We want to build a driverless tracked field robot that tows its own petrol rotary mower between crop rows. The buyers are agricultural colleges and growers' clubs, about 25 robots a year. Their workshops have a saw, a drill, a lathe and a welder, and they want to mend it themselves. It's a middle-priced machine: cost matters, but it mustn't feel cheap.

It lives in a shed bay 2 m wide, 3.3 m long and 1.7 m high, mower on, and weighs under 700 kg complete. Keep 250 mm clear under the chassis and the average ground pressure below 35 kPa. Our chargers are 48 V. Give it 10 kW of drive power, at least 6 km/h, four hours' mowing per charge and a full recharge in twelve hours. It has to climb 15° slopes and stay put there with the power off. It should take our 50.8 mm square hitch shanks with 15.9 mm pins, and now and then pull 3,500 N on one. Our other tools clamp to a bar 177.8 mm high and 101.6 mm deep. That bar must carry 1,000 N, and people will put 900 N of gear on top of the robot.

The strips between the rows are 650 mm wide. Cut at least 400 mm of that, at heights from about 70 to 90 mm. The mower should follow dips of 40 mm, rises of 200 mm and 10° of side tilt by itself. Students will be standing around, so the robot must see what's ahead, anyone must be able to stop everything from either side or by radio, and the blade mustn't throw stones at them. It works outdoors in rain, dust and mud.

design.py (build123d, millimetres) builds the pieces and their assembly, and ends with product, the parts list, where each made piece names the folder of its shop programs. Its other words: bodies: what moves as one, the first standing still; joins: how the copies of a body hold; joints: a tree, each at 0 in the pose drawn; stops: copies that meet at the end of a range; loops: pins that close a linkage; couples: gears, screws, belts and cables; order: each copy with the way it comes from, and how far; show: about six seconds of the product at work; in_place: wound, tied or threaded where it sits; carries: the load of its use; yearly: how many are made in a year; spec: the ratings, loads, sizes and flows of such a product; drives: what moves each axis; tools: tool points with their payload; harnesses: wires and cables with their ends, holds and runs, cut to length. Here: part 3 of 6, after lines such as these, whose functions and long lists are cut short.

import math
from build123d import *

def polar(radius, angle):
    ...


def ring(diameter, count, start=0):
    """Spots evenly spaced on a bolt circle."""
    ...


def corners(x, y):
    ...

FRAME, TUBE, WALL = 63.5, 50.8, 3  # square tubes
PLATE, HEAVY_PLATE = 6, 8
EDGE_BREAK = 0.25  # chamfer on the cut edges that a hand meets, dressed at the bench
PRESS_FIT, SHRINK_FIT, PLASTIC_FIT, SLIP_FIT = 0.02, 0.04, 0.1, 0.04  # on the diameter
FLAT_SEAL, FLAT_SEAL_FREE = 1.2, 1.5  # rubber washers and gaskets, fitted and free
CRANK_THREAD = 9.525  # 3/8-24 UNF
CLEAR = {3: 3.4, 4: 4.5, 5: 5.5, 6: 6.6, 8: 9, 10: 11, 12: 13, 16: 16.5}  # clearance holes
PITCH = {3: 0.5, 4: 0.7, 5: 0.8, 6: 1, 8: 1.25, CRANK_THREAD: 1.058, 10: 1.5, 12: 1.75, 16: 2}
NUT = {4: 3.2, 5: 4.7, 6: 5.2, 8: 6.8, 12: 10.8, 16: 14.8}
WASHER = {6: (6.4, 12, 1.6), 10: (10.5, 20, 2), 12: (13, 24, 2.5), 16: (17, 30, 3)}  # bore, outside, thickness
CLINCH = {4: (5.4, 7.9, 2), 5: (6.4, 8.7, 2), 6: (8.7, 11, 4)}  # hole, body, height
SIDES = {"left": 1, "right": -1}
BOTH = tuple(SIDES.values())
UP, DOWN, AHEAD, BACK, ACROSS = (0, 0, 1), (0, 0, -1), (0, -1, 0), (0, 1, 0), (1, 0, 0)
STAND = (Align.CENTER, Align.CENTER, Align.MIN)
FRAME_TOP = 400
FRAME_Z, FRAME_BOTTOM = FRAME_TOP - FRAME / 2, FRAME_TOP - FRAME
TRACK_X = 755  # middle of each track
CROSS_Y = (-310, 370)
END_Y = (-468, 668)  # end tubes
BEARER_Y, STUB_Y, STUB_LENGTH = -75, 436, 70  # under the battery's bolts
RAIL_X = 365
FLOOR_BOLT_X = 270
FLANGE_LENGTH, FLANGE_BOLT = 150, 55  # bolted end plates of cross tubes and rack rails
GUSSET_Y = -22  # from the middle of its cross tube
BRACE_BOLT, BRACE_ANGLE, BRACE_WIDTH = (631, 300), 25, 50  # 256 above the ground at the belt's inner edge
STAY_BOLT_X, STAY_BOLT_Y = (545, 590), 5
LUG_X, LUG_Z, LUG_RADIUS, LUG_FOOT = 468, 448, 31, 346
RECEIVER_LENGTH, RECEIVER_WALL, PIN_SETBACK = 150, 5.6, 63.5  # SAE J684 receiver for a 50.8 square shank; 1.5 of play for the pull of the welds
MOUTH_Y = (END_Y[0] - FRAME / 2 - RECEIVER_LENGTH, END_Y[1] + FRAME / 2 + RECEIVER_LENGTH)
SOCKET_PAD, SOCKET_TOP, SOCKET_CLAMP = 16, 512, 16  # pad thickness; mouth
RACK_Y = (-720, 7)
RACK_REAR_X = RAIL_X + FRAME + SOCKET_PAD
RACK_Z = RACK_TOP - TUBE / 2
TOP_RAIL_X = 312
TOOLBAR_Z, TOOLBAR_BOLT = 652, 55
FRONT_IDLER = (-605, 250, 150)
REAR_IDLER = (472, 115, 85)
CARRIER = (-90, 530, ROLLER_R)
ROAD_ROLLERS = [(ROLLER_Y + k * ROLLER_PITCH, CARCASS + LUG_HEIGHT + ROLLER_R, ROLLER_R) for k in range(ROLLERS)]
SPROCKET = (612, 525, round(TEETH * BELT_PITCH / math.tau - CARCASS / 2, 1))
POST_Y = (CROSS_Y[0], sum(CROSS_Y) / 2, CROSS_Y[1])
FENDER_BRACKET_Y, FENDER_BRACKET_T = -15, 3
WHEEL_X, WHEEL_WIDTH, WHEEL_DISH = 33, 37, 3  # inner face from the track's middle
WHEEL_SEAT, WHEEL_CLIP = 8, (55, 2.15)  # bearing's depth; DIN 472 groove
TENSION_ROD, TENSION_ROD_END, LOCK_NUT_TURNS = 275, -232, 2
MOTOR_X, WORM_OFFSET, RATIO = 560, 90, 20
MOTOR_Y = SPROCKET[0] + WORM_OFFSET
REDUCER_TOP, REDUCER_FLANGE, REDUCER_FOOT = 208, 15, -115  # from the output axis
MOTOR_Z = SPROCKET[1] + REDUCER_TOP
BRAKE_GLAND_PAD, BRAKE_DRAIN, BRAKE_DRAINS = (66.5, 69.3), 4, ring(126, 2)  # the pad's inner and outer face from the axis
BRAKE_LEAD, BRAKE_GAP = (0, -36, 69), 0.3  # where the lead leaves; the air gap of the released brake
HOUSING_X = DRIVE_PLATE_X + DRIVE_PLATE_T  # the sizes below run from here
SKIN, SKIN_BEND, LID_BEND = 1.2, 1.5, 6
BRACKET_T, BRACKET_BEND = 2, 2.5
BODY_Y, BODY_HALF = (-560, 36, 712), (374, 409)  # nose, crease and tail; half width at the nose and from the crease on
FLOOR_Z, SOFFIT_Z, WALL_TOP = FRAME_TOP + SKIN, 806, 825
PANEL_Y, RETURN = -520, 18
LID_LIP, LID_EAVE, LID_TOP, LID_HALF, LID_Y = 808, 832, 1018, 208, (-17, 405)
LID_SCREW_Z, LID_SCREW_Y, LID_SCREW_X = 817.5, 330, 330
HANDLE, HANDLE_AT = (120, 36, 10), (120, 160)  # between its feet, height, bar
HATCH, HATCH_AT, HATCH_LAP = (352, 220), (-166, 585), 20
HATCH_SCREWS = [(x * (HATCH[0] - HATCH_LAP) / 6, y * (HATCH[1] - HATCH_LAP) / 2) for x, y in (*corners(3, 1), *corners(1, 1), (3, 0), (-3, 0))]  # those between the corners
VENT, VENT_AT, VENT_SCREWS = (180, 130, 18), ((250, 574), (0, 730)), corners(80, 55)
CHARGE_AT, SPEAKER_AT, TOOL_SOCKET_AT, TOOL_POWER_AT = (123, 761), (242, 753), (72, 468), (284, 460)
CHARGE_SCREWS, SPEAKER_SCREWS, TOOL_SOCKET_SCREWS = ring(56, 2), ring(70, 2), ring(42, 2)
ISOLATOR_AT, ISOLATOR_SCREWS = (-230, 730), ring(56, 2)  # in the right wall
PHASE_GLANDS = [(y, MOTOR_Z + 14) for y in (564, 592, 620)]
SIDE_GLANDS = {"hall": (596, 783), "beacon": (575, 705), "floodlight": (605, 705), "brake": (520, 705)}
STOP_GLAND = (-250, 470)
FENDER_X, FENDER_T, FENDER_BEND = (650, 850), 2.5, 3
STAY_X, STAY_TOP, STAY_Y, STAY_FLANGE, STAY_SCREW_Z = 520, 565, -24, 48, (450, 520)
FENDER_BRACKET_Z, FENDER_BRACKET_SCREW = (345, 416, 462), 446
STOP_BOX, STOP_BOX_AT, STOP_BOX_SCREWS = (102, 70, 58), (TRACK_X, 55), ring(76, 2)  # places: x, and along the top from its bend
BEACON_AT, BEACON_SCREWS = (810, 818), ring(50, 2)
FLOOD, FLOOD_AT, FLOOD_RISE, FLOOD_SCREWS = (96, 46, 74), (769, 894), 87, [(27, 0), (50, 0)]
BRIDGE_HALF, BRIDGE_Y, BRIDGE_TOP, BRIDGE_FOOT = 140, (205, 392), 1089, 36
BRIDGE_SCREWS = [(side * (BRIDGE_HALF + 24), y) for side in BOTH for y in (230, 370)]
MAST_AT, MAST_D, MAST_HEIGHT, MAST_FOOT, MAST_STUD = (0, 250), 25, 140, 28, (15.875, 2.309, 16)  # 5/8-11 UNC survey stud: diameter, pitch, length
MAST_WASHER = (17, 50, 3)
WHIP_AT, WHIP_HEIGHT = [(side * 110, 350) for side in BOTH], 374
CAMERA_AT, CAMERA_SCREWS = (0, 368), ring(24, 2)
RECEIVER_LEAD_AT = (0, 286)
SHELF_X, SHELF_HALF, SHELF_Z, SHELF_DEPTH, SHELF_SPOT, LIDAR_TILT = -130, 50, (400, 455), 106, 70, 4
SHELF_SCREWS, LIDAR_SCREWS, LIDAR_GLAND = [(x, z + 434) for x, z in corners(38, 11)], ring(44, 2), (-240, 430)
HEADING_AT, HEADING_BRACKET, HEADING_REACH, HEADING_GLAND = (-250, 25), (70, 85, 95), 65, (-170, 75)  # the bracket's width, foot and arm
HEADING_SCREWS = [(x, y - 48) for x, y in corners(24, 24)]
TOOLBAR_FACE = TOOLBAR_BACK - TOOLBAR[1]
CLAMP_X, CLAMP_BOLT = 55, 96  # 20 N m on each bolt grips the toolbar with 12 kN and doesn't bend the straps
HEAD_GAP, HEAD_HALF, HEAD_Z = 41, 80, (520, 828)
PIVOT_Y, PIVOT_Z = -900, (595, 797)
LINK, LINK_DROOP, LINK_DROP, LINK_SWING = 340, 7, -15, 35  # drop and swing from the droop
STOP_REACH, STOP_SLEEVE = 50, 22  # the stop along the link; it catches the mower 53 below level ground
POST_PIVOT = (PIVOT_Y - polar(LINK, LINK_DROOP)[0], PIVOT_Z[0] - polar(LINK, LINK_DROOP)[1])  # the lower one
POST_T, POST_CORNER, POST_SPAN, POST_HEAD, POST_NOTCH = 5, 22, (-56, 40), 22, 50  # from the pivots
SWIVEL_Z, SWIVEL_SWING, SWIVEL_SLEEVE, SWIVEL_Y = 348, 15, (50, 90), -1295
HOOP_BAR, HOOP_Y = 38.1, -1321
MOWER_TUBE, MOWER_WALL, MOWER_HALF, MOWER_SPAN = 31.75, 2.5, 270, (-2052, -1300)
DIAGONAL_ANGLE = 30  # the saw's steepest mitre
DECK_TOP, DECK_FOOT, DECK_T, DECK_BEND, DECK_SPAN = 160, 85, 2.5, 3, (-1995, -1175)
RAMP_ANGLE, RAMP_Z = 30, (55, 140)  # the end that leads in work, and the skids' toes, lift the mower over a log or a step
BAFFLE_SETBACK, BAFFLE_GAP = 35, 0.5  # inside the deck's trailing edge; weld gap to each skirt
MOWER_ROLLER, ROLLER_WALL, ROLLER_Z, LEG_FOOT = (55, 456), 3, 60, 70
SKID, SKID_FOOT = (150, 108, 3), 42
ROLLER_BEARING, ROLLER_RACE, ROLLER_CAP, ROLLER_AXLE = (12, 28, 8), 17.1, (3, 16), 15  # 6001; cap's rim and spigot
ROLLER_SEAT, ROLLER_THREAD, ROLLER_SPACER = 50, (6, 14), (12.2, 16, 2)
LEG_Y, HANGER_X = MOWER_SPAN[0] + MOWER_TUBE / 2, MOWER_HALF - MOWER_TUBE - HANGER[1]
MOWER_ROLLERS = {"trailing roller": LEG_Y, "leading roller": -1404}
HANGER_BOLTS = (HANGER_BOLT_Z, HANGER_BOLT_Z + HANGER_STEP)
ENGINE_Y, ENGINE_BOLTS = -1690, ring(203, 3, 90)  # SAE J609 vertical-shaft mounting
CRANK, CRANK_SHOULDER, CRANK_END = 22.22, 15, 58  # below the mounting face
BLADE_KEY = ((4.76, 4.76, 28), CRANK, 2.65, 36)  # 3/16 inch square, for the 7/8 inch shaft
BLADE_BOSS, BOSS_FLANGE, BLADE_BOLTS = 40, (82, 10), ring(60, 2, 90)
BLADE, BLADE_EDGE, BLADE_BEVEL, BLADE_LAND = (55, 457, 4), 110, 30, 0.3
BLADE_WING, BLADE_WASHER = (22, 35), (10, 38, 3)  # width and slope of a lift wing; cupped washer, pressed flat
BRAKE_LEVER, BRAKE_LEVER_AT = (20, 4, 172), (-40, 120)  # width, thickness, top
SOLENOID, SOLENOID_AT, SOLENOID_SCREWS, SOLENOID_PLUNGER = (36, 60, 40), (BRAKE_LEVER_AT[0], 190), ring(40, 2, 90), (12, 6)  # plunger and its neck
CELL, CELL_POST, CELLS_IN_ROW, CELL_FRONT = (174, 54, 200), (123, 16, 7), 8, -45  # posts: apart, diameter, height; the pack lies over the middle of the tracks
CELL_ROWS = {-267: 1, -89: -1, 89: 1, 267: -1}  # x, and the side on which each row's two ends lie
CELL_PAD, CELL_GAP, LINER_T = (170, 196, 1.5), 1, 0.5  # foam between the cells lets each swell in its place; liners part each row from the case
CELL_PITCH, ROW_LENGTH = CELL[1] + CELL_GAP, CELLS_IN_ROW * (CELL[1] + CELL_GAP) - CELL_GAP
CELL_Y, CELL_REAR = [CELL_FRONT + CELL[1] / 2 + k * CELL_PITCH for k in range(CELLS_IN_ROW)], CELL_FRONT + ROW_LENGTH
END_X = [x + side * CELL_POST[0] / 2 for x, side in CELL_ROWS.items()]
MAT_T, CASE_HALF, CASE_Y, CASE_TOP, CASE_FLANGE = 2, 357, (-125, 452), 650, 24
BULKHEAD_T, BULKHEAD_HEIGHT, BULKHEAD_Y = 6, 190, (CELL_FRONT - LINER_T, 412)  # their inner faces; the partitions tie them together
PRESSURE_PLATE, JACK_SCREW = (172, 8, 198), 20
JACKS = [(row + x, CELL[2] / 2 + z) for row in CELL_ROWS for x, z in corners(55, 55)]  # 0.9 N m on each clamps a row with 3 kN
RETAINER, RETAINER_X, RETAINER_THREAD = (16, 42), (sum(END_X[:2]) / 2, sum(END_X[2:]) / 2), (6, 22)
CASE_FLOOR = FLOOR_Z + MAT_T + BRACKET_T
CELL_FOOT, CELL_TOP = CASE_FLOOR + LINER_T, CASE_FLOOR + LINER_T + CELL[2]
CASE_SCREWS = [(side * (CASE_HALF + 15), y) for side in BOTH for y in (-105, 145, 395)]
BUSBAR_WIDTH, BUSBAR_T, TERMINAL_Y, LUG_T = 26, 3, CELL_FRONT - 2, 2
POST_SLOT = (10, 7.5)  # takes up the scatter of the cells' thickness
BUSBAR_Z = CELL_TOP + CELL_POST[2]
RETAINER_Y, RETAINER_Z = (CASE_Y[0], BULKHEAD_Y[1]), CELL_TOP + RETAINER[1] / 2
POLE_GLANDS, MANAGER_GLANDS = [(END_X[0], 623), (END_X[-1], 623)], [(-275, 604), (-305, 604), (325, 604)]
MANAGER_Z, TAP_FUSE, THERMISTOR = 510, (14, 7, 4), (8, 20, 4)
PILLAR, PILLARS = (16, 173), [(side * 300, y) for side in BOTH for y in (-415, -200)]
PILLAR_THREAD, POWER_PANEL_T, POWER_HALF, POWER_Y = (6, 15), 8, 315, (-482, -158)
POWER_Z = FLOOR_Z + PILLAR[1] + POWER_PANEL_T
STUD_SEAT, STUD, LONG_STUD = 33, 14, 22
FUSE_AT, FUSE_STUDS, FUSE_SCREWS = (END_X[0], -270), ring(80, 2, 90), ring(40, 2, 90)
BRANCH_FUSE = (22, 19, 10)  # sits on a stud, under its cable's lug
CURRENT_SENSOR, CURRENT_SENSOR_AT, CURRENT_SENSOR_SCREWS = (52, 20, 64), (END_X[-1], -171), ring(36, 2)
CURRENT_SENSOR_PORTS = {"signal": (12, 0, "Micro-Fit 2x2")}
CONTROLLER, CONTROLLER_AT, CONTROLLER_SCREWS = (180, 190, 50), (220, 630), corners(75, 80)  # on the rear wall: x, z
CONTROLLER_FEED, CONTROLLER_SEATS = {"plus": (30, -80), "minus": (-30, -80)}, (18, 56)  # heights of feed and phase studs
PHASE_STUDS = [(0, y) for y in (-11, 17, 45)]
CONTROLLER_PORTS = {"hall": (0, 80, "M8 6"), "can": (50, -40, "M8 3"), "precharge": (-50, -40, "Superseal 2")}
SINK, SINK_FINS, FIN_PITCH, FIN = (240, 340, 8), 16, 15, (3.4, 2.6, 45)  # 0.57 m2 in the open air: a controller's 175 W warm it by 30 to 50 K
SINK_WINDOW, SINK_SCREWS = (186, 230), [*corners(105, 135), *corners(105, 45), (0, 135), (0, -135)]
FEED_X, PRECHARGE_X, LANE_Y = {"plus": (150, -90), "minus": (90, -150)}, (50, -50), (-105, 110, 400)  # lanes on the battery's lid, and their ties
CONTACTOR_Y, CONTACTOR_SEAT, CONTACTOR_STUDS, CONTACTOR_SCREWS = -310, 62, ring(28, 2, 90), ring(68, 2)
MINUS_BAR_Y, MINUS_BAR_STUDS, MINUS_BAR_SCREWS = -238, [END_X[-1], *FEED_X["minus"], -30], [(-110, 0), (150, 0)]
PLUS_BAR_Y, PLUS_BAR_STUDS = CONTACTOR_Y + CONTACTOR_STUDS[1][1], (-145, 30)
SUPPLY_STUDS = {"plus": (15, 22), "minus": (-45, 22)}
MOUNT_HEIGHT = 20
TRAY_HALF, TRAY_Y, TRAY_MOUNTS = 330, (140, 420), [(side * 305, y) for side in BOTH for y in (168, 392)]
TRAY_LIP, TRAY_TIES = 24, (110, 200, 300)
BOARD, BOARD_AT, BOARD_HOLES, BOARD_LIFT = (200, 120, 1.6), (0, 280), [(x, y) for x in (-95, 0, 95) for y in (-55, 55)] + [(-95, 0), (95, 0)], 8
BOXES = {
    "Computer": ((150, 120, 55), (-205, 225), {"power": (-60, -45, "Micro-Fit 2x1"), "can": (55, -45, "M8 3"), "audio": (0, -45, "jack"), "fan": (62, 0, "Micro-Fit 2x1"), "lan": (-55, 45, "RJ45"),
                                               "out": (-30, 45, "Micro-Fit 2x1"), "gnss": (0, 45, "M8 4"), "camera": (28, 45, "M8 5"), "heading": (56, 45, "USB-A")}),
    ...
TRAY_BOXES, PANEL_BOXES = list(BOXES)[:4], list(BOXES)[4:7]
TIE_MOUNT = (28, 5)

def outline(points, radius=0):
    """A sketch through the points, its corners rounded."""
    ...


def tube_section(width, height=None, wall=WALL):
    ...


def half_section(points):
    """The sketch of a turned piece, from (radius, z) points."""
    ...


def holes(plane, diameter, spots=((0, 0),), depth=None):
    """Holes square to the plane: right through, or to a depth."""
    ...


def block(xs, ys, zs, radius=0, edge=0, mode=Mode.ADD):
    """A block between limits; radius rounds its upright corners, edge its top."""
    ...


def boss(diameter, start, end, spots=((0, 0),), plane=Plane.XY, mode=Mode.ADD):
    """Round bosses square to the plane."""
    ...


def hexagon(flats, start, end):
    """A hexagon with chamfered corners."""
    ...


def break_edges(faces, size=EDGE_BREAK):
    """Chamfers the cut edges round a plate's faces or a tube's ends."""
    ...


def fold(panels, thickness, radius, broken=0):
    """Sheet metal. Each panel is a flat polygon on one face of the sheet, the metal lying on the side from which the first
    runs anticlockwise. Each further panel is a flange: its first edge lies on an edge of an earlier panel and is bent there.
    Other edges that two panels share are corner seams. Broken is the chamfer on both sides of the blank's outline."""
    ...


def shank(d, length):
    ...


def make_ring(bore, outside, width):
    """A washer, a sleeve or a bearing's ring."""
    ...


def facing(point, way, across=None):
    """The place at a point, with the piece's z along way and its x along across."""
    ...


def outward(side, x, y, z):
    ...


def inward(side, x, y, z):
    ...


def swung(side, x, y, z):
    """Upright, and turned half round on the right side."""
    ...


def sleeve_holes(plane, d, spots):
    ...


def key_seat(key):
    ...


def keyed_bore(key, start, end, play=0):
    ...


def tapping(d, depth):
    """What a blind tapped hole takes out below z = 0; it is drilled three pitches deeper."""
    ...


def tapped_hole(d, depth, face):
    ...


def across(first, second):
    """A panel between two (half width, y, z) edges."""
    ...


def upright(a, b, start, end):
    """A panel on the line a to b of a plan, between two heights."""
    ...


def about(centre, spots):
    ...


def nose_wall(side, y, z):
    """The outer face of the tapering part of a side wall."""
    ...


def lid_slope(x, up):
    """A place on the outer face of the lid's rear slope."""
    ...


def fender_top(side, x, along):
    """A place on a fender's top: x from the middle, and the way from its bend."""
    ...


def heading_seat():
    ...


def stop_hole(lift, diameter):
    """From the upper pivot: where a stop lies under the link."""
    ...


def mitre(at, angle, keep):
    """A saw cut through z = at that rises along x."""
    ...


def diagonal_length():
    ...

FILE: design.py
def make_deck_diagonal():
    """From the hoop bar's front face down to the rail."""
    with BuildPart() as tube:
        extrude(Pos(0, 0, -20) * tube_section(MOWER_TUBE, wall=MOWER_WALL), diagonal_length() + 60)
        mitre(0, -DIAGONAL_ANGLE, Keep.TOP)
        mitre(diagonal_length(), 90 - DIAGONAL_ANGLE, Keep.BOTTOM)
    return tube.part


def ramp_y(z):
    return DECK_SPAN[1] - (RAMP_Z[1] - z) / math.tan(math.radians(RAMP_ANGLE))


def make_deck(broken=EDGE_BREAK):
    """Origin: the crankshaft, on the top face."""
    half, (front, rear), under, tip = MOWER_HALF - DECK_T, DECK_SPAN, DECK_TOP - DECK_T, RAMP_Z[1] - 3
    skirt = about((-ENGINE_Y, -DECK_TOP), [(front, under), (rear, under), (ramp_y(tip), tip), (ramp_y(DECK_FOOT), DECK_FOOT), (front, DECK_FOOT)])
    with BuildPart() as deck:
        fold([across((half, *skirt[0]), (half, *skirt[1])), *[[(side * half, *point) for point in skirt] for side in BOTH]], DECK_T, DECK_BEND, broken)
        Hole(30)
        holes(Plane.XY, CLEAR[8], ENGINE_BOLTS)
        holes(Plane.XY, CLEAR[5], about(SOLENOID_AT, SOLENOID_SCREWS))
        sleeve_holes(Plane.YZ, 6, [(MOWER_ROLLERS["leading roller"] - ENGINE_Y, z - DECK_TOP) for z in HANGER_BOLTS])
    return deck.part


def make_rear_guard(broken=EDGE_BREAK):
    """The ramp that closes the deck's leading end. Origin: the deck's edge."""
    top, knee, foot = [(MOWER_HALF, y - DECK_SPAN[1], z - DECK_TOP) for y, z in ((DECK_SPAN[1], DECK_TOP), (DECK_SPAN[1], RAMP_Z[1]), (ramp_y(RAMP_Z[0]), RAMP_Z[0]))]
    with BuildPart() as guard:
        fold([across(knee, foot), across(knee, top)], DECK_T, DECK_BEND, broken)
    return guard.part


def make_deck_baffle(broken=EDGE_BREAK):
    """Shuts the blade in at the deck's trailing end, welded to the top and both skirts. Origin: the middle of its foot, on the outer face."""
    width, height = 2 * (MOWER_HALF - DECK_T - BAFFLE_GAP), DECK_TOP - DECK_T - DECK_FOOT
    with BuildPart() as baffle:
        with BuildSketch(Plane.XZ):
            RectangleRounded(width, height, DECK_BEND, align=(Align.CENTER, Align.MIN))
        extrude(amount=-DECK_T)
        break_edges(baffle.faces().filter_by(Axis.Y), broken)
    return baffle.part


def make_skid():
    """Origin: on its sole, under the hanger's bolts."""
    length, height, thickness = SKID
    heel, rise = -MOWER_TUBE / 2, DECK_FOOT - SKID_FOOT
    toe = heel + length
    with BuildPart() as skid:
        side = [(heel, height), (heel, 38), (heel + 36, 32), (heel + 42, 0), (toe - rise / math.tan(math.radians(RAMP_ANGLE)), 0), (toe, rise), (toe, height)]
        extrude(Plane.YZ * outline(side, 5), thickness / 2, both=True)
        holes(Plane.YZ, CLEAR[6], [(0, z - SKID_FOOT) for z in HANGER_BOLTS])
    return skid.part


def make_roller_tube():
    with BuildPart() as tube:
        add(make_ring(MOWER_ROLLER[0] - 2 * ROLLER_WALL, *MOWER_ROLLER))
        for end in (0, MOWER_ROLLER[1]):
            boss(ROLLER_SEAT, end - ROLLER_CAP[1] - 1, end + ROLLER_CAP[1] + 1, mode=Mode.SUBTRACT)
    return tube.part


def roller_cap_outside():
    (rim, spigot), seat = ROLLER_CAP, (ROLLER_SEAT + PLASTIC_FIT) / 2
    return [(seat - 0.5, -spigot), (seat, 1.5 - spigot), (seat, 0), (MOWER_ROLLER[0] / 2, 0), (MOWER_ROLLER[0] / 2, rim)]


def roller_cap_bore():
    (rim, spigot), seat = ROLLER_CAP, (ROLLER_BEARING[1] - PLASTIC_FIT) / 2
    return [(seat + 0.4, rim), (seat, rim - 0.8), (seat, rim - ROLLER_BEARING[2]), (seat - 2.5, rim - ROLLER_BEARING[2]), (seat - 2.5, -spigot)]


def make_roller_cap():
    with BuildPart() as cap:
        revolve(half_section(roller_cap_outside() + roller_cap_bore()), Axis.Z)
    return cap.part


def roller_axle_profile():
    shoulder, end, seat = MOWER_ROLLER[1] / 2 + ROLLER_CAP[0] - ROLLER_BEARING[2], HANGER_X, (ROLLER_BEARING[0] + PRESS_FIT / 2) / 2
    return [(0, 0), (ROLLER_AXLE / 2, 0), (ROLLER_AXLE / 2, shoulder), (seat, shoulder), (seat, end - 0.5), (seat - 0.3, end), (0, end)]


def make_roller_axle():
    with BuildPart() as axle:
        revolve(half_section(roller_axle_profile()), Axis.Z)
        tapped_hole(*ROLLER_THREAD, HANGER_X)
        mirror(about=Plane.XY)
    return axle.part


def blade_boss_outside():
    face, (flange, thick) = CRANK_END + 1, BOSS_FLANGE
    return [(BLADE_BOSS / 2 - 1, CRANK_SHOULDER), (BLADE_BOSS / 2, CRANK_SHOULDER + 1), (BLADE_BOSS / 2, face - thick), (flange / 2, face - thick), (flange / 2, face)]


def blade_boss_bore():
    bore = (CRANK + SLIP_FIT) / 2
    return [(bore, CRANK_END + 1), (bore, CRANK_SHOULDER + 1), (bore + 0.5, CRANK_SHOULDER)]


def make_blade_boss():
    with BuildPart() as hub:
        revolve(half_section(blade_boss_outside() + blade_boss_bore()), Axis.Z)
        keyed_bore(BLADE_KEY, 0, CRANK_END + 1, SLIP_FIT)
        holes(Plane.XY, 5, BLADE_BOLTS)  # M5
    return hub.part


def make_blade():
    width, length, thickness = BLADE
    with BuildPart() as bevel:
        extrude(Plane.XZ.offset(-length / 2) * outline([(width / 2, BLADE_LAND), (width / 2, thickness), (width / 2 - (thickness - BLADE_LAND) / math.tan(math.radians(BLADE_BEVEL)), thickness)]), BLADE_EDGE)
    with BuildPart() as wing:
        reach, rise = polar(*BLADE_WING)
        extrude(Plane.XZ.offset(-length / 2) * outline(about((-width / 2, 0), [(0, 0), (0, thickness), (-reach, rise + thickness), (-reach, rise)])), BLADE_EDGE)
    with BuildPart() as blade:
        Box(*BLADE, align=STAND)
        with PolarLocations(0, 2):
            add(bevel.part, mode=Mode.SUBTRACT)
            add(wing.part)
        Hole(BLADE_WASHER[0] / 2)
        holes(Plane.XY, CLEAR[5], BLADE_BOLTS)
    return blade.part


# The engine's parts. Origin: the crankshaft, on the mounting face; the cylinder points ahead.


def slab(z, xs, ys, radius):
    with BuildSketch(Plane.XY.offset(z)) as section, Locations((sum(xs) / 2, sum(ys) / 2)):
        RectangleRounded(xs[1] - xs[0], ys[1] - ys[0], radius)
    return section.sketch


def make_engine_block():
    with BuildPart() as engine:
        revolve(half_section([(0, 0), (96, 0), (100, 55), (104, 55), (104, 65), (98, 65), (92, 170), (104, 180), (104, 190), (0, 190)]), Axis.Z)
        boss(26, 0, 28, ENGINE_BOLTS)
        block((-40, 60), (-170, -60), (45, 170), 12)  # cylinder
        for y in range(-160, -95, 12):
            block((-58, 76), (y, y + 4), (30, 184))  # fins
        block((-65, 82), (-225, -168), (24, 190), 8)  # head
        block((-14, 74), (-226, -220), (34, 58), mode=Mode.SUBTRACT)
        boss(26, 0, 150, [(64, 82)])  # oil filler
        with Locations((*BRAKE_LEVER_AT, BRAKE_LEVER[2])):  # bracket of the brake lever
            Box(BRAKE_LEVER[0], 50, 16, align=(Align.CENTER, Align.MAX, Align.MAX))
        holes(Plane.XY, 8, ENGINE_BOLTS, 22)
        boss(28.1, 0, 180, mode=Mode.SUBTRACT)
        boss(90, 79.9, 120.1, mode=Mode.SUBTRACT)
    return engine.part


def make_valve_cover():
    with BuildPart() as cover:
        extrude(Plane.XZ.offset(225) * outline([(-14, 188), (-14, 96), (60, 62), (84, 76), (84, 188)], 22), 5)
        extrude(Plane.XZ.offset(230) * outline([(-6, 180), (-6, 101), (59, 71), (76, 81), (76, 180)], 16), 25)
        fillet(cover.edges().group_by(Axis.Y)[0], 10)
        boss(24, 255, 259, [(35, 128)], Plane.XZ)
    return cover.part


def make_plug_cap():
    with BuildPart() as cap:
        boss(22, 225, 252, [(-30, 132)], Plane.XZ)
        with BuildLine():
            lead = FilletPolyline((-30, -243, 132), (-70, -243, 165), (-84, -226, 184), radius=15)
        with BuildSketch(Plane(lead @ 0, z_dir=lead % 0)):
            Circle(5)
        sweep()
    return cap.part


def make_fan_cover():
    with BuildPart() as cover:
        loft([slab(z, (-112 + step, 103), (-222 + 1.5 * step, 116), 42) for z, step in ((214, 2), (240, 5), (262, 11), (276, 24))])
        extrude(slab(204, (-114, 104), (-224, 117), 42), 10)
        extrude(slab(190, (-108, 103), (-219, 116), 42), 14)
        block((-58, -50), (-226, -214), (190, 202), mode=Mode.SUBTRACT)
    return cover.part


def make_recoil_starter():
    with BuildPart() as starter:
        revolve(half_section([(0, 276), (103, 276), (103, 284), (97, 286), (87, 332), (0, 332)]), Axis.Z)
        fillet(starter.edges().filter_by(GeomType.CIRCLE).sort_by(Axis.Z)[-1], 8)
        with Locations(*[(0, 0, z) for z in range(293, 322, 9)]), PolarLocations(95, 6, 10):
            Box(40, 62, 5.5, mode=Mode.SUBTRACT)  # louvres
        boss(24, 80, 102, [(0, 316)], Plane.YZ.rotated((0, 0, 40)))  # rope guide
    return starter.part


def make_starter_grip():
    with BuildPart() as grip:
        with Locations(Rot(0, 0, 40)):
            with Locations(Pos(102, 0, 316) * Rot(0, 90, 0)):
                Cylinder(9, 14, align=STAND)
            with Locations(Pos(121, 0, 340) * Rot(0, 16, 0)):
                Box(17, 22, 72)
    return grip.part


def make_air_cleaner():
    with BuildPart() as cleaner:
        block((104, 206), (-204, -48), (194, 278), 16, 14)
        block((104, 209), (-207, -45), (186, 194), 18)
        block((104, 205), (-203, -49), (164, 186), 16)
    return cleaner.part


def make_fuel_tank():
    with BuildPart() as tank:
        extrude(Pos(0, 0, 176) * outline([(104, -40), (186, -40), (186, 250), (-104, 250), (-104, 117), (104, 117)], 34), 100)
        fillet(tank.edges().group_by(Axis.Z)[-1] + tank.edges().group_by(Axis.Z)[0], 16)
        boss(54, 276, 288, [(132, 190)])
    return tank.part


def make_fuel_cap():
    with BuildPart() as cap:
        boss(78, 288, 322, [(132, 190)])
        fillet(cap.edges().group_by(Axis.Z)[-1], 8)
        with Locations((132, 190, 300)), PolarLocations(42, 14):
            Cylinder(5, 26, mode=Mode.SUBTRACT)
    return cap.part


def make_muffler():
    with BuildPart() as muffler:
        loft([slab(z, (x, -104), (-205, -40), 20) for z, x in ((26, -152), (70, -160), (150, -163), (174, -154))])
        block((-110, -65), (-214, -172), (28, 164), 14, 10)  # exhaust elbow
        with Locations(*[(-164, y, 110) for y in range(-170, -65, 20)]):
            Box(12, 7, 70, mode=Mode.SUBTRACT)  # slots in the heat shield
    return muffler.part


def make_carburettor():
    with BuildPart() as carburettor:
        boss(38, 82, 165, [(-188, 128)], Plane.YZ)
        boss(44, 76, 128, [(122, -184)])  # float bowl
        boss(12, 66, 76, [(122, -184)])
        block((150, 186), (-206, -150), (108, 164), 10)  # intake elbow
        block((170, 176), (-160, -20), (58, 130))  # control plate
        boss(10, 176, 222, [(-150, 66)], Plane.YZ)
        boss(20, 206, 230, [(-150, 66)], Plane.YZ)  # throttle knob
    return carburettor.part


def make_fuel_lever():
    with BuildPart() as lever:
        block((176, 208), (-166, -150), (78, 106), 3, 3)
    return lever.part


def make_brake_lever():
    """Its fork drops over the plunger's neck as the engine is set down."""
    (width, thickness, top), (x, y), axis, fork = BRAKE_LEVER, BRAKE_LEVER_AT, SOLENOID[2] / 2, SOLENOID_PLUNGER[1] / 2 + 0.5
    with BuildPart() as lever:
        block((x - width / 2, x + width / 2), (y, y + thickness), (axis - 10, top))
        block((x - fork, x + fork), (y, y + thickness), (0, axis + fork), mode=Mode.SUBTRACT)
    return lever.part


def make_solenoid():
    x, y, z = (size / 2 for size in SOLENOID)
    with BuildPart() as solenoid:
        block((-x, x), (-y, y), (0, 2 * z), 4, 3)
        boss(SOLENOID_PLUNGER[0] + 0.1, -y / 2, y, [(0, z)], Plane.XZ, Mode.SUBTRACT)
        holes(Plane.XY, 5, SOLENOID_SCREWS, 10)
    return solenoid.part


def make_solenoid_plunger():
    (d, neck), lever, axis = SOLENOID_PLUNGER, SOLENOID_AT[1] - BRAKE_LEVER_AT[1], [(0, SOLENOID[2] / 2)]
    with BuildPart() as plunger:
        boss(d, -SOLENOID[1] / 4, lever - 8, axis, Plane.XZ)
        boss(neck, 0, lever, axis, Plane.XZ)
        boss(d, lever, lever + 4, axis, Plane.XZ)
    return plunger.part


def make_crankshaft():
    """z points down."""
    with BuildPart() as crank:
        boss(28, -178, CRANK_SHOULDER)
        boss(88, -120, -80)
        boss(CRANK, 0, CRANK_END)
        key_seat(BLADE_KEY)
        tapped_hole(CRANK_THREAD, 28, CRANK_END)
    return crank.part


# Battery


def make_battery_mat():
    with BuildPart() as mat:
        block((-CASE_HALF, CASE_HALF), CASE_Y, (0, MAT_T), 10)
        with Locations((0, sum(CASE_Y) / 2)), GridLocations(220, 230, 3, 2):
            Box(160, 170, 3 * MAT_T, mode=Mode.SUBTRACT)
        holes(Plane.XY, WASHER[10][1] + 0.5, CASE_BOLTS)
    return mat.part


def retainer_holes(y):
    """Oversize, so that the retainers can be set down on the cells."""
    holes(Plane.XZ.offset(-y), 8, [(x, RETAINER_Z - CASE_FLOOR) for x in RETAINER_X], 4)

def make_battery_case():
    """The rear bulkhead is its rear wall; floor and sides run on past it as a foot."""
    (front, rear), rim = CASE_Y, CASE_TOP - CASE_FLOOR
    panels = [across((CASE_HALF, rear, 0), (CASE_HALF, front, 0)), across((CASE_HALF, front, 0), (CASE_HALF, front, rim))]
    for side in BOTH:
        wall, edge = side * CASE_HALF, side * (CASE_HALF + CASE_FLANGE)
        panels += [upright((wall, front), (wall, rear), 0, rim), [(wall, front, rim), (wall, rear, rim), (edge, rear, rim), (edge, front, rim)]]
    with BuildPart() as case:
        fold(panels, BRACKET_T, BRACKET_BEND)
        holes(Plane.XY, CLEAR[8], CASE_BOLTS)
        holes(Plane.XY, CLINCH[5][0], CASE_SCREWS)
        holes(Plane.XZ.offset(-front), 20.3, about((0, -CASE_FLOOR), POLE_GLANDS), 4)
        holes(Plane.XZ.offset(-front), 12.3, about((0, -CASE_FLOOR), MANAGER_GLANDS), 4)
        retainer_holes(front)
        holes(Plane.XZ.offset(-front), CLEAR[4], [(x, MANAGER_Z - CASE_FLOOR - y) for x, y in box_screws("Battery manager")], 4)
    return case.part


def cell_bulkhead(height):
    half = [(CASE_HALF - 4, 0), (CASE_HALF, 4), (CASE_HALF, height)]
    with BuildPart() as bulkhead:
        extrude(Plane.XZ * outline(half + [(-x, z) for x, z in half[::-1]]), BULKHEAD_T / 2, both=True)
    return bulkhead.part


def make_front_bulkhead():
    return cell_bulkhead(BULKHEAD_HEIGHT)


def make_rear_bulkhead():
    with BuildPart() as bulkhead:
        add(cell_bulkhead(CASE_TOP - CASE_FLOOR))
        holes(Plane.XZ, CLINCH[6][0], JACKS)
        retainer_holes(0)
    return bulkhead.part


def make_slab(length, width, height):
    """A plain sheet, pad or block."""
    with BuildPart() as sheet:
        Box(length, width, height, align=STAND)
    return sheet.part


def make_row_partition():
    return make_slab(BRACKET_T, BULKHEAD_Y[1] - BULKHEAD_Y[0], BULKHEAD_HEIGHT)


def make_pressure_plate():
    return make_slab(*PRESSURE_PLATE)


def make_floor_liner():
    return make_slab(CELL[0] + 2 * LINER_T, ROW_LENGTH + 2 * LINER_T, LINER_T)


def make_side_liner():
    return make_slab(CELL[2], ROW_LENGTH, LINER_T)


def make_end_liner():
    return make_slab(CELL[0] + 2 * LINER_T, CELL[2], LINER_T)


def retainer_blank():
    width, height = RETAINER
    with BuildPart() as bar:
        with BuildSketch(Plane.YZ):
            with Locations((sum(RETAINER_Y) / 2, 0)):
                RectangleRounded(RETAINER_Y[1] - RETAINER_Y[0], height, 3)
            with Locations((sum(CELL_Y[-2:]) / 2, -height / 2)):
                RectangleRounded(CELL_PITCH + BUSBAR_WIDTH + 10, 2 * (CELL_POST[2] + BUSBAR_T + 3), 3, mode=Mode.SUBTRACT)
        extrude(amount=width / 2, both=True)
    return bar.part


def make_cell_retainer():
    """Lies on the shoulders of two rows and bridges their link. Origin: on the axis of its screws."""
    with BuildPart() as bar:
        add(retainer_blank())
        with Locations(facing((0, RETAINER_Y[0], 0), AHEAD), facing((0, RETAINER_Y[1], 0), BACK)):
            add(tapping(*RETAINER_THREAD), mode=Mode.SUBTRACT)
    return bar.part


def make_battery_lid():
    with BuildPart() as lid:
        block((-CASE_HALF - CASE_FLANGE, CASE_HALF + CASE_FLANGE), (CASE_Y[0] - BRACKET_T, BULKHEAD_Y[1] + BULKHEAD_T), (0, BRACKET_T), 4)
        holes(Plane.XY, CLEAR[5], CASE_SCREWS)
        holes(Plane.XY, CLINCH[6][0], TRAY_MOUNTS)
    return lid.part


def make_cell():
    """Plus is the post at +x."""
    x, y, z = CELL
    with BuildPart() as cell:
        block((-x / 2, x / 2), (-y / 2, y / 2), (0, z), 3)
        boss(CELL_POST[1], z, z + CELL_POST[2], ring(CELL_POST[0], 2))
        boss(20, z - 1, z, mode=Mode.SUBTRACT)  # vent
        holes(Plane.XY.offset(z + CELL_POST[2]), 6, ring(CELL_POST[0], 2), 11)
    return cell.part


def post_slots(spots):
    with BuildSketch() as slots, Locations(*spots):
        SlotOverall(*POST_SLOT, rotation=90)
    extrude(slots.sketch, BUSBAR_T, mode=Mode.SUBTRACT)


def make_cell_busbar():
    with BuildPart() as bar:
        with BuildSketch():
            SlotCenterToCenter(3 * CELL_PITCH, BUSBAR_WIDTH, rotation=90)
        extrude(amount=BUSBAR_T)
        post_slots([(0, (k - 1.5) * CELL_PITCH) for k in range(4)])
    return bar.part


def make_row_link():
    apart = END_X[1] - END_X[0]
    with BuildPart() as link:
        with BuildSketch():
            RectangleRounded(apart + BUSBAR_WIDTH, CELL_PITCH + BUSBAR_WIDTH, 8)
        extrude(amount=BUSBAR_T)
        post_slots(corners(apart / 2, CELL_PITCH / 2))
    return link.part


def make_middle_link():
    """Origin: between the first cells' posts. It passes in front of the inner posts."""
    x, half, front = END_X[2], BUSBAR_WIDTH / 2, -38
    side = [(x + half, front - half), (x + half, CELL_PITCH + half), (x - half, CELL_PITCH + half), (x - half, front + half)]
    with BuildPart() as link:
        extrude(outline(side + [(-u, v) for u, v in side[::-1]], 6), BUSBAR_T)
        post_slots([(way * x, y) for way in BOTH for y in (0, CELL_PITCH)])
    return link.part


def make_terminal_bar():
    stud = TERMINAL_Y - CELL_Y[0]
    with BuildPart() as bar:
        with BuildSketch():
            SlotCenterPoint((0, (stud + CELL_PITCH) / 2), (0, stud), BUSBAR_WIDTH)
        extrude(amount=BUSBAR_T)
        post_slots([(0, 0), (0, CELL_PITCH)])
        holes(Plane.XY, 8, [(0, stud)])
    return bar.part


def make_bar_stud(length):
    """Pressed in flush from below, so that a cable lug lies on the copper itself."""
    with BuildPart() as stud:
        boss(8, 0, length)
        chamfer(stud.edges().group_by(Axis.Z)[-1], 0.6)
    return stud.part


# Power and control


def box_screws(name):
    x, y, _ = BOXES[name][0]
    return [(way * (x / 2 - 10), way * (y / 2 - 10)) for way in BOTH]


def make_box(name, fins=0):
    (x, y, z), _, sockets = BOXES[name]
    with BuildPart() as box:
        block((-x / 2, x / 2), (-y / 2, y / 2), (0, z), 4)
        if fins:
            with Locations((0, 0, z)), GridLocations(0, 8, 1, fins):
                Box(x, 5, 20, mode=Mode.SUBTRACT)
        socket_mouths(sockets, z)
        if name == "Supply unit":
            studs(SUPPLY_STUDS.values(), z + 3)
        holes(Plane.XY, 4, box_screws(name), 12)
    return box.part


def socket_mouths(sockets, face):
    for x, y, plug in sockets.values():
        with Locations((x, y, face)):
            if plug[:2] in ("M8", "M1", "SM", "ja"):
                Cylinder(6 if plug[:3] == "M12" else 4, 4, mode=Mode.SUBTRACT)
            else:
                Box(*{"RJ": (12, 9), "US": (13, 6), "XT": (21, 10), "Su": (20, 10)}.get(plug[:2], (7, 10)), 4, mode=Mode.SUBTRACT)


def studs(spots, seat, plane=Plane.XY, length=STUD):
    """M8 terminal studs on their seats."""
    boss(18, seat - 6, seat, spots, plane)
    boss(8, seat, seat + length, spots, plane)


def make_panel_pillar():
    with BuildPart() as pillar:
        Cylinder(PILLAR[0] / 2, PILLAR[1] / 2, align=STAND)
        tapped_hole(*PILLAR_THREAD, PILLAR[1] / 2)
        mirror(about=Plane.XY)
    return pillar.part


def make_power_panel():
    with BuildPart() as panel:
        block((-POWER_HALF, POWER_HALF), POWER_Y, (-POWER_PANEL_T, 0), 10)
        holes(Plane.XY, CLEAR[6], PILLARS)
        holes(Plane.XY, CLEAR[4], POWER_SCREWS)
    return panel.part


def make_main_fuse():
    with BuildPart() as fuse:
        block((-24, 24), (-60, 60), (0, STUD_SEAT - 5), 5)
        block((-16, 16), (-22, 22), (0, STUD_SEAT + 6), 3)
        studs(FUSE_STUDS, STUD_SEAT)
        holes(Plane.XY, 4, FUSE_SCREWS, 12)
    return fuse.part


def make_branch_fuse():
    x, y, z = BRANCH_FUSE
    with BuildPart() as fuse:
        block((-x / 2, x / 2), (-y / 2, y / 2), (0, z), 3)
        Hole(4.1)
    return fuse.part


def make_current_sensor():
    """The battery's minus cable runs through it, along y."""
    x, y, z = CURRENT_SENSOR
    with BuildPart() as sensor:
        block((-x / 2, x / 2), (-y / 2, y / 2), (0, z), 3)
        holes(Plane.XZ, 24, [(0, POLE_GLANDS[1][1] - POWER_Z)])
        socket_mouths(CURRENT_SENSOR_PORTS, z)
        holes(Plane.XY, 4, CURRENT_SENSOR_SCREWS, 12)
    return sensor.part


def make_minus_bar():
    with BuildPart() as bar:
        block((min(MINUS_BAR_STUDS) - 16, max(MINUS_BAR_STUDS) + 16), (-17, 17), (0, STUD_SEAT - 10), 4)
        block((min(MINUS_BAR_STUDS) - 12, max(MINUS_BAR_STUDS) + 12), (-12, 12), (0, STUD_SEAT - 3))
        studs([(x, 0) for x in MINUS_BAR_STUDS], STUD_SEAT)
        holes(Plane.XY, 4, MINUS_BAR_SCREWS, 12)
    return bar.part


def make_contactor():
    with BuildPart() as contactor:
        boss(58, 0, CONTACTOR_SEAT - 4)
        fillet(contactor.edges().group_by(Axis.Z)[-1], 4)
        with BuildSketch():
            SlotOverall(82, 22)
        extrude(amount=14)
        studs(CONTACTOR_STUDS, CONTACTOR_SEAT, length=LONG_STUD)
        holes(Plane.XY, 4, CONTACTOR_SCREWS, 12)
    return contactor.part


def make_plus_bar():
    with BuildPart() as bar:
        block((PLUS_BAR_STUDS[0] - 14, max(FEED_X["plus"]) + 14), (10 - BUSBAR_WIDTH, 10), (0, BUSBAR_T), 5)
        holes(Plane.XY, 8, [(x, 0) for x in PLUS_BAR_STUDS])
        holes(Plane.XY, CLEAR[8], [(x, 0) for x in FEED_X["plus"]])
    return bar.part


def make_controller():
    x, y, z = CONTROLLER[0] / 2, CONTROLLER[1] / 2, CONTROLLER[2]
    with BuildPart() as controller:
        block((-x, x), (-y, y), (0, 14), 6)
        block((-x, x), (32 - y, y), (14, z), 6, 4)
        studs(CONTROLLER_FEED.values(), CONTROLLER_SEATS[0])
        studs(PHASE_STUDS, CONTROLLER_SEATS[1])
        socket_mouths(CONTROLLER_PORTS, z)
        holes(Plane.XY, 6, CONTROLLER_SCREWS, 13)
    return controller.part


def sink_section():
    (width, _, base), (root, tip, height) = SINK, FIN
    fins = [((k - (SINK_FINS - 1) / 2) * FIN_PITCH + x, base + z) for k in range(SINK_FINS) for x, z in ((-root / 2, 0), (-tip / 2, height), (tip / 2, height), (root / 2, 0))]
    return [(width / 2, base), (width / 2, 0), (-width / 2, 0), (-width / 2, base), *fins]


def make_heat_sink():
    """The fins run along y; all screws lie between them."""
    with BuildPart() as sink:
        extrude(Plane.XZ * outline(sink_section()), SINK[1] / 2, both=True)
        holes(Plane.XY, CLEAR[6], CONTROLLER_SCREWS)
        holes(Plane.XY, CLEAR[5], SINK_SCREWS)
    return sink.part


def make_sink_gasket():
    with BuildPart() as gasket:
        with BuildSketch():
            RectangleRounded(*[2 * reach + 16 for reach in SINK_SCREWS[0]], 8)
            RectangleRounded(*[2 * reach - 16 for reach in SINK_SCREWS[0]], 5, mode=Mode.SUBTRACT)
        extrude(amount=FLAT_SEAL_FREE)
        holes(Plane.XY, CLEAR[5], SINK_SCREWS)
    return gasket.part


def make_rubber_mount():
    with BuildPart() as mount:
        boss(24, 0, MOUNT_HEIGHT)
        shank(6, 12)
        holes(Plane.XY.offset(MOUNT_HEIGHT), 6, depth=8)
    return mount.part


def make_electronics_tray():
    top = BRACKET_T
    with BuildPart() as tray:
        fold([across((TRAY_HALF, TRAY_Y[1], top), (TRAY_HALF, TRAY_Y[0], top)), *[across((TRAY_HALF, y, top), (TRAY_HALF, y, TRAY_LIP)) for y in TRAY_Y]], BRACKET_T, BRACKET_BEND)
        holes(Plane.XY, CLEAR[6], TRAY_MOUNTS)
        holes(Plane.XY, CLEAR[4], TRAY_SCREWS)
        holes(Plane.XY, 4.2, about(BOARD_AT, BOARD_HOLES))
        holes(Plane.XZ, 5, [(side * x, TRAY_LIP - 8) for side in BOTH for x in TRAY_TIES])
    return tray.part


def make_vehicle_board():
    with BuildPart() as board:
        Box(*BOARD, align=STAND)
        holes(Plane.XY, 3.2, BOARD_HOLES)
    return board.part


# Panel fittings; the panel's outer face is z = 0.


def make_isolator():
    with BuildPart() as switch:
        block((-35, 35), (-35, 35), (-46, -SKIN), 8)
        boss(40, -SKIN, 4)
        studs(ring(40, 2), 50, Plane.YX.rotated((0, 0, -90)))
        holes(Plane.XY, 4, ISOLATOR_SCREWS, 12)
        holes(Plane.XY, 12.1, depth=20)
    return switch.part


def make_isolator_knob():
    with BuildPart() as knob:
        boss(12, -19, 4)
        boss(44, 4, 12)
        block((-22, 22), (-6, 6), (12, 28), 5, 3)
    return knob.part


def make_panel_fitting(d, key=False):
    """A pilot lamp, or a key switch with its key."""
    with BuildPart() as fitting:
        boss(d + 4, 0, 4)
        fillet(fitting.edges().group_by(Axis.Z)[-1], 2)
        boss(d, -30, 0)
        if key:
            block((-1.5, 1.5), (-4, 4), (4, 14))
            boss(20, -2, 2, [(0, 20)], Plane.YZ)
    return fitting.part


def make_panel_nut(d):
    with BuildPart() as nut:
        hexagon(d + 3, 0, 3)
        Hole(d / 2)
    return nut.part


def make_charge_socket():
    with BuildPart() as socket:
        block((-34, 34), (-27, 27), (0, 12), 5, 2)
        block((-22, 22), (-24, -4), (12, 24), 4, 3)  # the flap's grip
        boss(40, -32, 0)
        holes(Plane.XY, 4, CHARGE_SCREWS, 10)
    return socket.part


def make_speaker():
    with BuildPart() as speaker:
        revolve(half_section([(0, -30), (20, -30), (27, -12), (27, 0), (45, 0), (45, 12), (42, 15), (32, 15), (30, 11), (0, 13)]), Axis.Z)
        holes(Plane.XY, 4, SPEAKER_SCREWS, 10)
    return speaker.part


def make_tool_socket():
    with BuildPart() as socket:
        block((-27, 27), (-11, 11), (0, 14), 6, 2)
        boss(18, -16, 0)
        boss(12, 6, 14, mode=Mode.SUBTRACT)
        boss(8, 6, 14)
        holes(Plane.XY, 4, TOOL_SOCKET_SCREWS, 10)
    return socket.part


def make_tie_mount():
    """The cable runs along x."""
    half, height = TIE_MOUNT[0] / 2, TIE_MOUNT[1]
    with BuildPart() as mount:
        block((-half, half), (-half, half), (0, 1.5), 3)
        block((-6, 6), (-5, 5), (0, height))
        block((-3, 3), (-5, 5), (1.5, height - 1.5), mode=Mode.SUBTRACT)
    return mount.part


# Where the copies stand. Pieces of both sides list the left (+x) copies first.
HITCH_PINS = [outward(side, x, y, FRAME_Z) for side, x, y in [(1, RAIL_X, MOUTH_Y[0] + PIN_SETBACK), (-1, RAIL_X, MOUTH_Y[0] + PIN_SETBACK), (1, 0, MOUTH_Y[0] + PIN_SETBACK), (1, 0, MOUTH_Y[1] - PIN_SETBACK)]]
LUG_BOLTS = [facing((side * LUG_X, y - FRAME / 2 - PLATE, LUG_Z), AHEAD) for side in BOTH for y in CROSS_Y]
RAIL_BOLTS = [facing((side * TOP_RAIL_X + way * FLANGE_BOLT, y, RACK_Z), AHEAD) for side in BOTH for y in (RACK_Y[0] - TUBE / 2, RACK_Y[1] - TUBE / 2 - PLATE) for way in BOTH]
RACK_SLEEVES = [(x, RACK_Y[0], TOOLBAR_Z + z) for x, z in corners(RAIL_X, TOOLBAR_BOLT)] + [(x + step, y, RACK_Z) for y in RACK_Y for x, step in corners(TOP_RAIL_X, FLANGE_BOLT)]
SOCKET_CLAMPS = [outward(side, RACK_REAR_X, RACK_Y[1], SOCKET_TOP - SOCKET_CLAMP) for side in BOTH]
SOCKET_BOLTS = [facing((side * RACK_REAR_X, RACK_Y[1] - FRAME / 2, SOCKET_TOP - PIN_SETBACK), AHEAD) for side in BOTH]  # shear pins: their locking nuts are only run up


def raised(places, height):
    return [place * Pos(0, 0, height) for place in places]


def behind(places, grip):
    """Nuts on the far side of what the bolts grip."""
    return [place * Pos(0, 0, -grip) * Rot(180, 0, 0) for place in places]


SMALL_WHEELS = {**{f"roller {k + 1}": roller for k, roller in enumerate(ROAD_ROLLERS)}, "carrier roller": CARRIER}
WHEELS = {**SMALL_WHEELS, "rear idler": REAR_IDLER, "front idler": FRONT_IDLER}
HALVES = {"outer": 1, "inner": -1}


def discs(wheels):
    """The inner faces of both discs of each wheel."""
    return [facing((side * (TRACK_X + half * WHEEL_X), y, z), (side * half, 0, 0)) for side in BOTH for y, z, _ in wheels for half in HALVES.values()]


def spread(places, spots, height=0):
    return [place * Pos(*spot, height) for place in places for spot in spots]


WHEEL_BEARINGS = raised(discs(WHEELS.values()), WHEEL_SEAT)
TRACK_BOLTS = [outward(side, TRACK_X + FRAME / 2, y + way * FLANGE_BOLT, FRAME_Z) for side in BOTH for y in CROSS_Y for way in BOTH]
BRACE_BOLTS = [facing((side * BRACE_BOLT[0], y + GUSSET_Y - PLATE / 2, BRACE_BOLT[1]), AHEAD) for side in BOTH for y in CROSS_Y]
TENSION_LINE = [facing((side * TRACK_X, *FRONT_IDLER[:2]), BACK, UP) for side in BOTH]
THRUST_FACES = [facing((side * TRACK_X, POST_Y[0] - TUBE / 2, FRONT_IDLER[1]), AHEAD) for side in BOTH]
LOCK_FACES = behind(THRUST_FACES, TUBE)
SPANNER_FACES = raised(LOCK_FACES, NUT[16] + LOCK_NUT_TURNS * PITCH[16])
DRIVE_AXES = [outward(side, HOUSING_X, *SPROCKET[:2]) for side in BOTH]
MOTOR_FACES = [Pos(side * MOTOR_X, MOTOR_Y, MOTOR_Z) for side in BOTH]
MOTORS = [face * Rot(0, 0, -90 - 45 * side) for face, side in zip(MOTOR_FACES, BOTH)]
BRAKE_SHAFTS = [facing((side * MOTOR_X, MOTOR_Y, SPROCKET[1] + REDUCER_FOOT), DOWN) for side in BOTH]
BRAKES = [place * Rot(0, 0, 180) for place in BRAKE_SHAFTS]
BRAKE_GLANDS = [place * facing((0, -BRAKE_GLAND_PAD[1], BRAKE_LEAD[2]), AHEAD) for place in BRAKES]


def on_panel(spot):
    return facing((spot[0], PANEL_Y - SKIN, spot[1]), AHEAD)


def on_tail(spot):
    return facing((spot[0], BODY_Y[2] + SKIN, spot[1]), BACK, (-1, 0, 0))


def on_wall(side, spot):
    return outward(side, BODY_HALF[1] + SKIN, *spot)


FLOOR_BOLTS = [Pos(side * FLOOR_BOLT_X, y, FLOOR_Z) for y in END_Y for side in BOTH]
STAY_BOLTS = [Pos(side * x, y + STAY_BOLT_Y, FRAME_TOP + BRACKET_T) for side in BOTH for y in CROSS_Y for x in STAY_BOLT_X]
STAY_SCREWS = [outward(side, FENDER_X[0] + FENDER_T, y + STAY_BOLT_Y, z) for side in BOTH for y in CROSS_Y for z in STAY_SCREW_Z]  # heads toward the belt, 7 clear of its edge
CHEEK_SCREWS = [inward(side, FENDER_X[0], FENDER_BRACKET_Y + way * FLANGE_BOLT, FENDER_BRACKET_SCREW) for side in BOTH for way in BOTH]
BRACKET_BOLTS = [outward(side, TRACK_X + FRAME / 2, FENDER_BRACKET_Y + way * FLANGE_BOLT, FRAME_Z) for side in BOTH for way in BOTH]
LID_SEATS = [*[on_wall(side, (LID_SCREW_Y, LID_SCREW_Z)) for side in BOTH], *[on_tail((side * LID_SCREW_X, LID_SCREW_Z)) for side in BOTH], facing((0, BODY_Y[0] - SKIN, LID_SCREW_Z), AHEAD)]
HATCH_SEATS, SHELF_SEATS = spread([on_panel(HATCH_AT)], HATCH_SCREWS), [on_tail(spot) for spot in about((SHELF_X, 0), SHELF_SCREWS)]
BRIDGE_SEATS = [Pos(*spot, LID_TOP + SKIN) for spot in BRIDGE_SCREWS]
VENTS = [on_panel(VENT_AT[0]), on_tail(VENT_AT[1])]
FITTING_SCREWS = about(CHARGE_AT, CHARGE_SCREWS) + about(SPEAKER_AT, SPEAKER_SCREWS) + about(TOOL_SOCKET_AT, TOOL_SOCKET_SCREWS) + about(TOOL_POWER_AT, TOOL_SOCKET_SCREWS)
STOP_BOXES = [fender_top(side, *STOP_BOX_AT) * swung(side, 0, 0, 0) for side in BOTH]
BEACONS = [fender_top(side, *BEACON_AT) for side in BOTH]
FLOOD_FEET = [fender_top(side, *FLOOD_AT) * swung(side, 0, 0, 0) for side in BOTH]
SHELF = Pos(SHELF_X, BODY_Y[2] + SKIN, 0)
HANDLES = [lid_slope(side * HANDLE_AT[0], HANDLE_AT[1]) for side in BOTH]
HEADING_SEATS = spread([lid_slope(*HEADING_AT)], HEADING_SCREWS)
MAST_SEATS = [Pos(*MAST_AT, BRIDGE_TOP), lid_slope(*HEADING_AT) * heading_seat()]
MASTS = raised(MAST_SEATS, MAST_WASHER[2])
WHIPS = [Pos(*spot, BRIDGE_TOP) for spot in WHIP_AT]
MOTOR_GLANDS = [on_wall(side, spot) for side in BOTH for spot in PHASE_GLANDS]
BODY_GLANDS = {
    **{f"{name} {lead}": on_wall(side, spot) for name, side in SIDES.items() for lead, spot in SIDE_GLANDS.items()},
    **{f"{name} stop": nose_wall(side, *STOP_GLAND) for name, side in SIDES.items()},
    "lidar": on_tail(LIDAR_GLAND),
}
LID_GLANDS = [*[Pos(*spot, LID_TOP + SKIN) for spot in (*WHIP_AT, CAMERA_AT, RECEIVER_LEAD_AT)], lid_slope(*HEADING_GLAND)]
CLAMP_BOLTS = [facing((x, TOOLBAR_FACE - HEAVY_PLATE, TOOLBAR_Z + z), AHEAD) for x, z in corners(CLAMP_X, CLAMP_BOLT)]
POST = Pos(0, *POST_PIVOT)
UPPER_PIVOTS = [(PIVOT_Y, PIVOT_Z[1]), (POST_PIVOT[0], POST_PIVOT[1] + PIVOT_Z[1] - PIVOT_Z[0])]
LOWER_PIVOTS = [(PIVOT_Y, PIVOT_Z[0]), POST_PIVOT]
LINK_BOLTS = [(HEAD_GAP / 2 + PLATE, UPPER_PIVOTS[0]), (HEAD_GAP / 2 + POST_T, UPPER_PIVOTS[1]), (HEAD_GAP / 2 + PLATE, about(UPPER_PIVOTS[0], [stop_hole(LINK_DROP, STOP_SLEEVE)])[0])]
SWIVEL = facing((0, SWIVEL_Y, SWIVEL_Z), BACK)
SWIVEL_PIN = facing((0, HOOP_Y + HOOP_BAR / 2, SWIVEL_Z), BACK)
ENGINE_FACE = Pos(0, ENGINE_Y, DECK_TOP)
CRANK_AXIS = facing((0, ENGINE_Y, DECK_TOP), DOWN)
BLADE_FACE = CRANK_AXIS * Pos(0, 0, CRANK_END + 1 + BLADE[2])
ROLLER_ENDS = [outward(side, MOWER_ROLLER[1] / 2, y, ROLLER_Z) for y in MOWER_ROLLERS.values() for side in BOTH]
HANGERS = raised(ROLLER_ENDS, HANGER_X - MOWER_ROLLER[1] / 2)
HANGER_SEATS = [outward(side, MOWER_HALF + SKID[2], y, z) for y in MOWER_ROLLERS.values() for side in BOTH for z in HANGER_BOLTS]
CASE_BOLTS = [(side * FLOOR_BOLT_X, y) for side in BOTH for y in (BEARER_Y, STUB_Y)]
CELLS = [Pos(x, y, CELL_FOOT) * Rot(0, 0, 180 * (k // 2 % 2)) for x in CELL_ROWS for k, y in enumerate(CELL_Y)]
ROWS = [Pos(x, CELL_FRONT + ROW_LENGTH / 2, CELL_FOOT + CELL[2] / 2) for x in CELL_ROWS]
JACK_NUTS = [facing((x, BULKHEAD_Y[1], CASE_FLOOR + z), AHEAD) for x, z in JACKS]
BUSBARS = [(x + way * side * CELL_POST[0] / 2, CELL_Y[cells] - CELL_PITCH / 2) for x, side in CELL_ROWS.items() for way, cells in ((-1, 2), (1, 4), (-1, 6))[::side]]
ROW_ENDS = {"Terminal bar-1": (0, 0), "Row link-1": (0, -2), "Middle link-1": (2, 0), "Row link-2": (3, -2), "Terminal bar-2": (3, 0)}  # the row and the cell by which each is tapped
# The bars in series from plus to minus, each with the spot of its tap
TAPS = dict(tap for k, (bar, (row, cell)) in enumerate(ROW_ENDS.items())
            for tap in [(bar, (END_X[row], CELL_Y[cell] + CELL_PITCH / 2)), *[(f"Cell busbar-{n + 1}", spot) for n, spot in enumerate(BUSBARS) if n // 3 == k]])
CASE_GLANDS = [facing((x, CASE_Y[0] - BRACKET_T, z), AHEAD) for x, z in (*POLE_GLANDS, *MANAGER_GLANDS)]
MANAGER = facing((0, CASE_Y[0], MANAGER_Z), BACK)
POWER_SCREWS = [*about(FUSE_AT, FUSE_SCREWS), *about((0, MINUS_BAR_Y), MINUS_BAR_SCREWS), *[spot for x in FEED_X["plus"] for spot in about((x, CONTACTOR_Y), CONTACTOR_SCREWS)],
                *about(CURRENT_SENSOR_AT, CURRENT_SENSOR_SCREWS), *[spot for name in PANEL_BOXES for spot in about(BOXES[name][1], box_screws(name))]]
TRAY_SCREWS = [spot for name in TRAY_BOXES for spot in about(BOXES[name][1], box_screws(name))]
CONTACTORS = [Pos(x, CONTACTOR_Y, POWER_Z) for x in FEED_X["plus"]]
SINK_SEATS = [on_tail((side * CONTROLLER_AT[0], CONTROLLER_AT[1])) for side in BOTH]
CONTROLLERS = [facing(sink.position, AHEAD) for sink in raised(SINK_SEATS, FLAT_SEAL)]
ISOLATOR = nose_wall(-1, *ISOLATOR_AT)
MOUNTS = [Pos(*spot, CASE_TOP + BRACKET_T) for spot in TRAY_MOUNTS]
BAR_STUDS = [*[Pos(x, TERMINAL_Y, BUSBAR_Z + BUSBAR_T) for x in (END_X[0], END_X[-1])], *[Pos(x, PLUS_BAR_Y, POWER_Z + CONTACTOR_SEAT + BUSBAR_T) for x in PLUS_BAR_STUDS]]
DRIVE_FUSES = spread(CONTACTORS, CONTACTOR_STUDS[:1], CONTACTOR_SEAT)
# The seats of the cable lugs, by copy
FUSE_SEATS = {copy: raised([place], BRANCH_FUSE[2]) for copy, place in zip(("Contactor-1", "Contactor-2", "Fuse stud-1"), DRIVE_FUSES + BAR_STUDS[3:])}  # on these studs the lug lies on a fuse
LUG_SEATS = {
    "Terminal bar-1": BAR_STUDS[:1], "Terminal bar-2": BAR_STUDS[1:2], "Plus bar-1": BAR_STUDS[2:3],
    "Main fuse-1": spread([Pos(*FUSE_AT, POWER_Z)], FUSE_STUDS, STUD_SEAT),
    "Minus bar-1": [Pos(x, MINUS_BAR_Y, POWER_Z + STUD_SEAT) for x in MINUS_BAR_STUDS],
    "Isolator-1": behind(spread([ISOLATOR], ring(40, 2)), 50),
    "Supply unit-1": spread([Pos(*BOXES["Supply unit"][1], POWER_Z)], SUPPLY_STUDS.values(), BOXES["Supply unit"][0][2] + 3),
    **{f"Controller-{k + 1}": spread([place], CONTROLLER_FEED.values(), CONTROLLER_SEATS[0]) + spread([place], PHASE_STUDS, CONTROLLER_SEATS[1]) for k, place in enumerate(CONTROLLERS)},
}
STOP_LEAD_X = {"right": 250, "left": 285}
